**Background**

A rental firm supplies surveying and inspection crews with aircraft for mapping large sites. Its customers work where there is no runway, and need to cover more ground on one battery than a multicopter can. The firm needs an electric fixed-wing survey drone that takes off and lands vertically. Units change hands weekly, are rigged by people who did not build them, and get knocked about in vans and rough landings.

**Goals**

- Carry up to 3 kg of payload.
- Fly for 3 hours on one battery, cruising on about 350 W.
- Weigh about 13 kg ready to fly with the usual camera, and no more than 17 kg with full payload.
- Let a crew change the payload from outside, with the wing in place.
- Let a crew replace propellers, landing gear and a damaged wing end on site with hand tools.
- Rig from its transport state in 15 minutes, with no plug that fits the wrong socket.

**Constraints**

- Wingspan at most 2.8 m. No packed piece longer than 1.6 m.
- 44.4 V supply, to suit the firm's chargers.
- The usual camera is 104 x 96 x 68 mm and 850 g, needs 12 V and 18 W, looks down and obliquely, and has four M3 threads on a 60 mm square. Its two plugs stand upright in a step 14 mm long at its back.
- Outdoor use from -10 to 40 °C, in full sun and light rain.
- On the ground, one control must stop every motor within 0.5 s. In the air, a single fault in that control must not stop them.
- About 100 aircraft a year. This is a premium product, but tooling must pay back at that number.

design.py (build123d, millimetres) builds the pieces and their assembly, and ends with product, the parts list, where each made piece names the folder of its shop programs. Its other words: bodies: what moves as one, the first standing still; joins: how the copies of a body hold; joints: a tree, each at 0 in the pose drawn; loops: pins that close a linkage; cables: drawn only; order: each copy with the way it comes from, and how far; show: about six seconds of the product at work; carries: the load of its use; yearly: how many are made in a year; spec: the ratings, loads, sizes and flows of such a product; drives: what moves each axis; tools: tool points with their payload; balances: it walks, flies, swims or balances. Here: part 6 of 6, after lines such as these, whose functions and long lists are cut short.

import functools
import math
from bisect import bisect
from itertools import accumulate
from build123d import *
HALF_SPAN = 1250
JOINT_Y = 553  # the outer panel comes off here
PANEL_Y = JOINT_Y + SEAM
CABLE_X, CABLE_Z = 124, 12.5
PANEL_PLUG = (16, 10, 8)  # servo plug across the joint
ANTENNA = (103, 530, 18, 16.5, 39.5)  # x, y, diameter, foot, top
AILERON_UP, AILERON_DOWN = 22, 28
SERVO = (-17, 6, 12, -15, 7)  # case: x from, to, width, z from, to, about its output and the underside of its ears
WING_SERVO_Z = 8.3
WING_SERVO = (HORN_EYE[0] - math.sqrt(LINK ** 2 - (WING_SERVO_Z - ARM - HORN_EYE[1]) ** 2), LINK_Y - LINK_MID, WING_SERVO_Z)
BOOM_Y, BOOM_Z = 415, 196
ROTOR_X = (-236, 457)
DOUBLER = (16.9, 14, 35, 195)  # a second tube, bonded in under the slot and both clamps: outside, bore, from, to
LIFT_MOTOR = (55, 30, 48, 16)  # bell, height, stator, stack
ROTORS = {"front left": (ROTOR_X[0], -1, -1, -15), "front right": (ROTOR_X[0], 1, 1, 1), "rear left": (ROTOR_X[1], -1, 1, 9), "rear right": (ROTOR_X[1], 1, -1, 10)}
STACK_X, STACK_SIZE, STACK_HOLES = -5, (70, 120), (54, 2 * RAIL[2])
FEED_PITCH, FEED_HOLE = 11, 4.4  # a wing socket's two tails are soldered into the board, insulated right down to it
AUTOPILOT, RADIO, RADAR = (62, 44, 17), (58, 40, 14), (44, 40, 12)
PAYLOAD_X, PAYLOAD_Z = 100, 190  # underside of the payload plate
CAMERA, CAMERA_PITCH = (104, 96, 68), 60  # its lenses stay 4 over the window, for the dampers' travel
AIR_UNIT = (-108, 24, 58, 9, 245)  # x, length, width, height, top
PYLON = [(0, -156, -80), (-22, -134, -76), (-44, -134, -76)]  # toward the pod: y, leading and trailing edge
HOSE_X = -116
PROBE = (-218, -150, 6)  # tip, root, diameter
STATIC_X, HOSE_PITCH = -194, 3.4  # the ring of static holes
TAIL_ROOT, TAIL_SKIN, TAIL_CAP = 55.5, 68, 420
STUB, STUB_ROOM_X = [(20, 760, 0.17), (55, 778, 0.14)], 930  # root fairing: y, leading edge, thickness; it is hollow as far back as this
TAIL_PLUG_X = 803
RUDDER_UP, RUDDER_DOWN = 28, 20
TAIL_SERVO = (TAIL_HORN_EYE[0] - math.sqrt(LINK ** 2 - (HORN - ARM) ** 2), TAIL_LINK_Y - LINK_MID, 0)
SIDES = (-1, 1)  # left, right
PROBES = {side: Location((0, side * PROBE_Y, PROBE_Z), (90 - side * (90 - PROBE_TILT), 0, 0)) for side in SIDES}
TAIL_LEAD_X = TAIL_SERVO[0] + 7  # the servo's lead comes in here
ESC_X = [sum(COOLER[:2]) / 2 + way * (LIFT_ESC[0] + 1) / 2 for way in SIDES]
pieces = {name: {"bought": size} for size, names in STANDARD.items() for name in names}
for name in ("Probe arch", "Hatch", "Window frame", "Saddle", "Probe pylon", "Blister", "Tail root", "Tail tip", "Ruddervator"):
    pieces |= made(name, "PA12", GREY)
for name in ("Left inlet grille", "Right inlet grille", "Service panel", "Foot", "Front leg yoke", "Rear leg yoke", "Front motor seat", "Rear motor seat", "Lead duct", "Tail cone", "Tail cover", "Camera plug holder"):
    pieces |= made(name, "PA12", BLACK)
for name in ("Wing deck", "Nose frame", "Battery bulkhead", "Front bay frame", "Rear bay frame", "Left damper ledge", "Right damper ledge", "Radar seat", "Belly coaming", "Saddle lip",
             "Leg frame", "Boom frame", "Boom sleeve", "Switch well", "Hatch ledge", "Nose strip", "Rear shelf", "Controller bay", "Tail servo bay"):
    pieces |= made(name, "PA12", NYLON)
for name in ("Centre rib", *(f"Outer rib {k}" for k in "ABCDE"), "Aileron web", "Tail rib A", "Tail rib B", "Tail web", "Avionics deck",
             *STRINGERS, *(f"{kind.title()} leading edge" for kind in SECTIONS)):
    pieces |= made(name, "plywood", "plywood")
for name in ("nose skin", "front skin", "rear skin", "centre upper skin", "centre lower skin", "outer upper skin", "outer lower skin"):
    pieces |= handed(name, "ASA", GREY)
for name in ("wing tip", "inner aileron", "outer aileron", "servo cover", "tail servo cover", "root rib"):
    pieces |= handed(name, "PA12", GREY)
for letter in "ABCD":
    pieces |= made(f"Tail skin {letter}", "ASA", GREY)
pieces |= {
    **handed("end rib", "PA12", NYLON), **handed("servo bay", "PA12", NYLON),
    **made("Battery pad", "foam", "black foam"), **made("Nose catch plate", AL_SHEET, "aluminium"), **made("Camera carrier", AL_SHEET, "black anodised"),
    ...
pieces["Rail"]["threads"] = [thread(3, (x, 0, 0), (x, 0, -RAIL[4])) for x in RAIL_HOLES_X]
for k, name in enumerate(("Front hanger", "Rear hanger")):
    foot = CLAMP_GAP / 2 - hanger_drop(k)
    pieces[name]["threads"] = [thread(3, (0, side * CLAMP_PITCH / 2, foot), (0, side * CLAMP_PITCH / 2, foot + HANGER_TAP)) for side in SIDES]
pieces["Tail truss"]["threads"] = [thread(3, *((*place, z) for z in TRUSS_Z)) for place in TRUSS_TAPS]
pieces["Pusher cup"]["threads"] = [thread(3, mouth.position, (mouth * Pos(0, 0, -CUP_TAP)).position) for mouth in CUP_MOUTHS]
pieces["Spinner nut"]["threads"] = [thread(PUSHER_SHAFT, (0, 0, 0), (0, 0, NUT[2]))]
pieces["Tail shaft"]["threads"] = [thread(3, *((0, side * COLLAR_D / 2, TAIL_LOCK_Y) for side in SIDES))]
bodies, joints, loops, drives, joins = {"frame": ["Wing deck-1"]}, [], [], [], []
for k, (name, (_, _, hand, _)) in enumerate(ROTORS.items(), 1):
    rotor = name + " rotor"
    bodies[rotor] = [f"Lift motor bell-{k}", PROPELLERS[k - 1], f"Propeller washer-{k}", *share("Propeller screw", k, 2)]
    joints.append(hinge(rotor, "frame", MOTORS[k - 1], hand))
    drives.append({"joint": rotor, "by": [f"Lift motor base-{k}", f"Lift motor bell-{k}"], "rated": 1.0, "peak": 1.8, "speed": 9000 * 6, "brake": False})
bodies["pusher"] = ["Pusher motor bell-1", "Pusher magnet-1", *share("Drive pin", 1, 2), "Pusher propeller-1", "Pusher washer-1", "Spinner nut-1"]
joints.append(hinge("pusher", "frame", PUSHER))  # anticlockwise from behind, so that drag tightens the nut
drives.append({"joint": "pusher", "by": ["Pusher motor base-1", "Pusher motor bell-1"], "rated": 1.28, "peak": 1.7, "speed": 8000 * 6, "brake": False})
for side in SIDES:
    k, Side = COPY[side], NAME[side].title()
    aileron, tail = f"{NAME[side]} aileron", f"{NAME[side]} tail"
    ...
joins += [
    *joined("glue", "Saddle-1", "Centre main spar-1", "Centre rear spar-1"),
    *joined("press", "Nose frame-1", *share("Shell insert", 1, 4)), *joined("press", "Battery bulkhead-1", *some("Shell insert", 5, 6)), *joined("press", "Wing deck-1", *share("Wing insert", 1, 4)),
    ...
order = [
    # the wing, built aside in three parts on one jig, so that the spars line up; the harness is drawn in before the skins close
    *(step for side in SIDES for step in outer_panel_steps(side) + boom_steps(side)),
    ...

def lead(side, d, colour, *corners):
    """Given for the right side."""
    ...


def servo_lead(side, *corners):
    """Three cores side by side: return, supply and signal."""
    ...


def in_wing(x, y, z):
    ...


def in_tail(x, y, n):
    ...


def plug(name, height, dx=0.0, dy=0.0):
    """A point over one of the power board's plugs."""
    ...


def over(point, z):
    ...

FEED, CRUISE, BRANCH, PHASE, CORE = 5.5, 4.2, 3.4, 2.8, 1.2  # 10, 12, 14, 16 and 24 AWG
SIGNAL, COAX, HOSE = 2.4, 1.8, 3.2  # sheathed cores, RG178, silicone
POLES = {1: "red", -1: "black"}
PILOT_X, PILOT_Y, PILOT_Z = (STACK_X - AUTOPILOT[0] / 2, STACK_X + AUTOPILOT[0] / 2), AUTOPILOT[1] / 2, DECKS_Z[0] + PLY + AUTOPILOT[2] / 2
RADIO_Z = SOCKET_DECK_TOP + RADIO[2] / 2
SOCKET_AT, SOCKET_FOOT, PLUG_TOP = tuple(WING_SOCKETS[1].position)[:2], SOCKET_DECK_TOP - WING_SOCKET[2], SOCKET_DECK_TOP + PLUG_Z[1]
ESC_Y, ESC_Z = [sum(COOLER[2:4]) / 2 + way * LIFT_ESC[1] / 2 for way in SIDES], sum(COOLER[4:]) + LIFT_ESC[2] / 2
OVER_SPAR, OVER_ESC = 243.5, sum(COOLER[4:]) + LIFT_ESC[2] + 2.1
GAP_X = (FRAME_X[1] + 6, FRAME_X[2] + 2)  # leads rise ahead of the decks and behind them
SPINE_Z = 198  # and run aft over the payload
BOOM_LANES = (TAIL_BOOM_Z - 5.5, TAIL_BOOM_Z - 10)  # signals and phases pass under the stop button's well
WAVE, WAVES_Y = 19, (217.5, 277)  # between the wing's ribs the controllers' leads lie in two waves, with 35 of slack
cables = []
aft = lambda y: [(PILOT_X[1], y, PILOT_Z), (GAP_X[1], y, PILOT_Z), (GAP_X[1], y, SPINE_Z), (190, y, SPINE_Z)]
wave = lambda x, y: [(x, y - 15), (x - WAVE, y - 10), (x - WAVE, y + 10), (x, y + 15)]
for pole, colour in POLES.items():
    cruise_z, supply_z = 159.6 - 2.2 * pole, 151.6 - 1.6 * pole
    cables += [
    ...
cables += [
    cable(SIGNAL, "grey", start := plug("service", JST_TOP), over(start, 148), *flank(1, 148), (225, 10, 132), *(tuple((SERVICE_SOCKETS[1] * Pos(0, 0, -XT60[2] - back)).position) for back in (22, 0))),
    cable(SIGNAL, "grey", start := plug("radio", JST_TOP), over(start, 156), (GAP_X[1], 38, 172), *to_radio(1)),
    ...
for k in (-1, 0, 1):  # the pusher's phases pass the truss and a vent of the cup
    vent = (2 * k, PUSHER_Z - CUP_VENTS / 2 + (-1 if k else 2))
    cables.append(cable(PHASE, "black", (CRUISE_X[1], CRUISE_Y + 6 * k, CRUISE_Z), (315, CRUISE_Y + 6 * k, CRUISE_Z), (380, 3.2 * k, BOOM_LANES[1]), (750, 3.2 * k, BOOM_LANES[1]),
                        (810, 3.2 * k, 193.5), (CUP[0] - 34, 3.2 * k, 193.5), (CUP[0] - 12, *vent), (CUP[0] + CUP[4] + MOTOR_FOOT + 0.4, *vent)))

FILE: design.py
for side in SIDES:
    x, y = SOCKET_AT
    for pole, colour in POLES.items():  # a bow in the socket's tails lets it float
        start, end = plug("right wing", 0, pole * FEED_PITCH / 2), (x - 5 + pole * FEED_PITCH / 2, y, SOCKET_FOOT)
        cables.append(lead(side, FEED, colour, start, over(start, start[2] + 9), ((start[0] + end[0]) / 2, y + 7, (start[2] + end[2]) / 2), over(end, end[2] - 9), end))
    cables += [lead(side, HOSE, "clear", *(tuple((PROBES[1] * Pos(*place)).position) for place in ((PROBE[1], off), (HOSE_X + off, off), (HOSE_X + off, PYLON[-1][0] - 5))),
                    (HOSE_X + off, 34, 240.5), (HOSE_X + off, AIR_UNIT[2] / 2, 240.5)) for off in (-HOSE_PITCH / 2, HOSE_PITCH / 2)]
    cables += [
        lead(side, BRANCH, "white", (x + 11, PILOT_Y, PILOT_Z - 6), (x + 11, y, PILOT_Z - 6), (x + 11, y, SOCKET_FOOT)),
        *servo_lead(side, *aft(7), (330, 7, SPINE_Z), (385, 6, BOOM_LANES[0]), (750, 6, BOOM_LANES[0]), in_tail(TAIL_PLUG_X, 20, 0), in_tail(TAIL_PLUG_X, STUB[1][0] - PANEL_PLUG[1], 0)),
        *servo_lead(side, in_tail(TAIL_PLUG_X, TAIL_ROOT + PANEL_PLUG[1], 0), in_tail(TAIL_PLUG_X, 82, 0), in_tail(832, 90, 7), in_tail(856, 94, 7), in_tail(TAIL_LEAD_X, 101, 0),
                    in_tail(TAIL_LEAD_X, TAIL_SERVO[1] + SERVO[3], 0)),
        lead(side, COAX, "#b98a5a", (STACK_X + RADIO[0] / 2, 17.5, RADIO_Z), (GAP_X[1] - 2, 17.5, RADIO_Z), (GAP_X[1] - 2, 30, 186), (GAP_X[1] - 2, y + 4.5, 170),
             (x + 14, y + 4.5, 170), (x + 14, y + 4.5, SOCKET_FOOT)),
        lead(side, COAX, "#b98a5a", (x - 14, y, PLUG_TOP), (x - 14, y, 232), (x - 14, 20, 232), (60, 16, 209), (121, 16, 209), (121, 56, 228), in_wing(121, 135, OVER_ESC), in_wing(121, 462, OVER_ESC),
             in_wing(106, 500, 8.5), in_wing(*ANTENNA[:2], 6), in_wing(*ANTENNA[:2], ANTENNA[3])),
        *servo_lead(side, (x - 10, y - 3.5, PLUG_TOP), (x - 10, y - 3.5, OVER_SPAR + 3), (50, 14, OVER_SPAR + 4.5), (116, 14, OVER_SPAR + 4.5), (116, 58, 229.5), in_wing(116, 135, OVER_ESC), in_wing(116, 430, OVER_ESC),
                    in_wing(CABLE_X, 490, CABLE_Z), in_wing(CABLE_X, JOINT_Y - PANEL_PLUG[1], CABLE_Z)),
        *servo_lead(side, in_wing(CABLE_X, PANEL_Y + PANEL_PLUG[1], CABLE_Z), in_wing(CABLE_X, 700, CABLE_Z), in_wing(CABLE_X, 800, WING_SERVO_Z + 2), in_wing(CABLE_X, WING_SERVO[1] + SERVO[3], WING_SERVO_Z + 2)),
    ]
    for k, (esc_x, way) in enumerate(zip(ESC_X, SIDES)):
        inlet = esc_x + 4.5
        to_controller = lambda x, z: [in_wing(*place, z) for place in ((x, 168), *wave(x, WAVES_Y[0]), *wave(x, WAVES_Y[1]), (x, ESC_Y[0]))]
        for j, colour in enumerate(POLES.values()):
            start, lane, slot = (x + 13 - 8 * k - 4 * j, y + 3.6 - 4.8 * k - 2.4 * j, PLUG_TOP), 33 - 10 * k - 5 * j, 100 + 11 * k + 5 * j
            cables.append(lead(side, BRANCH, colour, start, over(start, OVER_SPAR), (50, lane, OVER_SPAR), (slot, lane, OVER_SPAR), (slot, 58, 223), (slot, 80, 223), *to_controller(inlet, ESC_Z + 1.5 + 3.5 * j)))
        start = (x - 4 - 2 * k, y + 1 - 2 * k, PLUG_TOP)
        cables.append(lead(side, COAX, "white", start, over(start, OVER_SPAR + 3), (50, 26 - 6 * k, OVER_SPAR + 4), (105 + 5 * k, 26 - 6 * k, OVER_SPAR + 4), (105 + 5 * k, 58, 229), (105 + 5 * k, 80, 229),
                           *to_controller(inlet, ESC_Z + 8)[:-2], in_wing(inlet, WAVES_Y[1] + 15, ESC_Z + 8), in_wing(inlet - 4, ESC_Y[0] - 8, ESC_Z + 5), in_wing(inlet - 4, ESC_Y[0], ESC_Z + 5)))
        # each controller's phases pass the duct, turn back in a loop with 60 of slack and drop through its far half, so that the front controller drives the rear motor
        # they pass the doubler one over another, and reach the motor side by side under the seat's pin
        level, rotor_x, clear, low = ESC_Z + 5.2 - 3.7 * k, ROTOR_X[1 - k], DOUBLER[3 - k], BOOM_Z - 3.3
        for j in (-1, 0, 1):  # 1 is the outermost
            out, crest = esc_x - 0.7 + way * (7.6 + 3.6 * j), 446.5 + 3.5 * j
            back = out - way * (28.2 + 7.2 * j)
            top, lane = in_wing(back, BOOM_Y, level), BOOM_Z - 1.2 + 3.5 * j
            loop = [(esc_x + way * 3.6 * j, ESC_Y[1]), (esc_x + way * 3.6 * j, 399), (out, 408), (out, crest), (back, crest)]
            cables.append(lead(side, BRANCH, "black", *(in_wing(*place, level) for place in loop), top, over(top, lane), (clear - 10 * way, BOOM_Y, lane),
                               (clear - 90 * way, BOOM_Y + 3.5 * j, low), (rotor_x + way * 0.36 * LIFT_MOTOR[2], BOOM_Y + 3.5 * j, low)))

LIFT = [name + " rotor" for name in ROTORS]
product = {
    "name": "Electric VTOL fixed-wing survey drone, 13 kg class",
    "yearly": 100,
    "pieces": pieces,
    "bodies": bodies,
    "joins": joins,
    "joints": joints,
    "loops": loops,
    "drives": drives,
    "tools": [{"on": "Payload plate-1", "at": [PAYLOAD_X, CAMERA_PITCH / 2 + 5, PAYLOAD_Z], "payload_kg": 3}],
    "balances": True,
    "cables": cables,
    "order": order,
    "carries": [{"on": ["Payload plate-1"], "newtons": 30}],
    #   12.2 kg, no payload          19.5 m/s, 1.15 times the stall    350 W    3.1 h to a flat pack
    #   13.0 kg, with the camera     22 m/s                            445 W    2.2 h with a tenth in reserve    climbs 2.9 m/s
    #   15.2 kg, the most, 3 kg      23.5 m/s                          560 W    1.75 h with a tenth in reserve   climbs 2.1 m/s
    "spec": {"grams": 13000, "size": [None, 2 * HALF_SPAN, None], "volts": 44.4, "watts": 350, "run_hours": 3, "use": "outdoor"},
    "show": [
        {"move": {"left aileron": AILERON_DOWN, "right aileron": -AILERON_UP, "left tail": -RUDDER_UP, "right tail": -RUDDER_UP}, "seconds": 0.7},
        {"move": {"left aileron": 0, "right aileron": 0, "left tail": 0, "right tail": 0}, "seconds": 0.5},
        {"move": dict.fromkeys(LIFT, 1440), "seconds": 1.5, "steady": True},
        {"move": {**dict.fromkeys(LIFT, 2520), "pusher": 1080, "left tail": -8, "right tail": -8}, "seconds": 1.3, "steady": True},
        {"move": {"pusher": 2160, "left aileron": -AILERON_UP, "right aileron": AILERON_DOWN, "left tail": RUDDER_DOWN, "right tail": -RUDDER_DOWN}, "seconds": 1, "steady": True},
        {"move": {"pusher": 3240, "left aileron": 0, "right aileron": 0, "left tail": 0, "right tail": 0}, "seconds": 1, "steady": True},
    ],
}
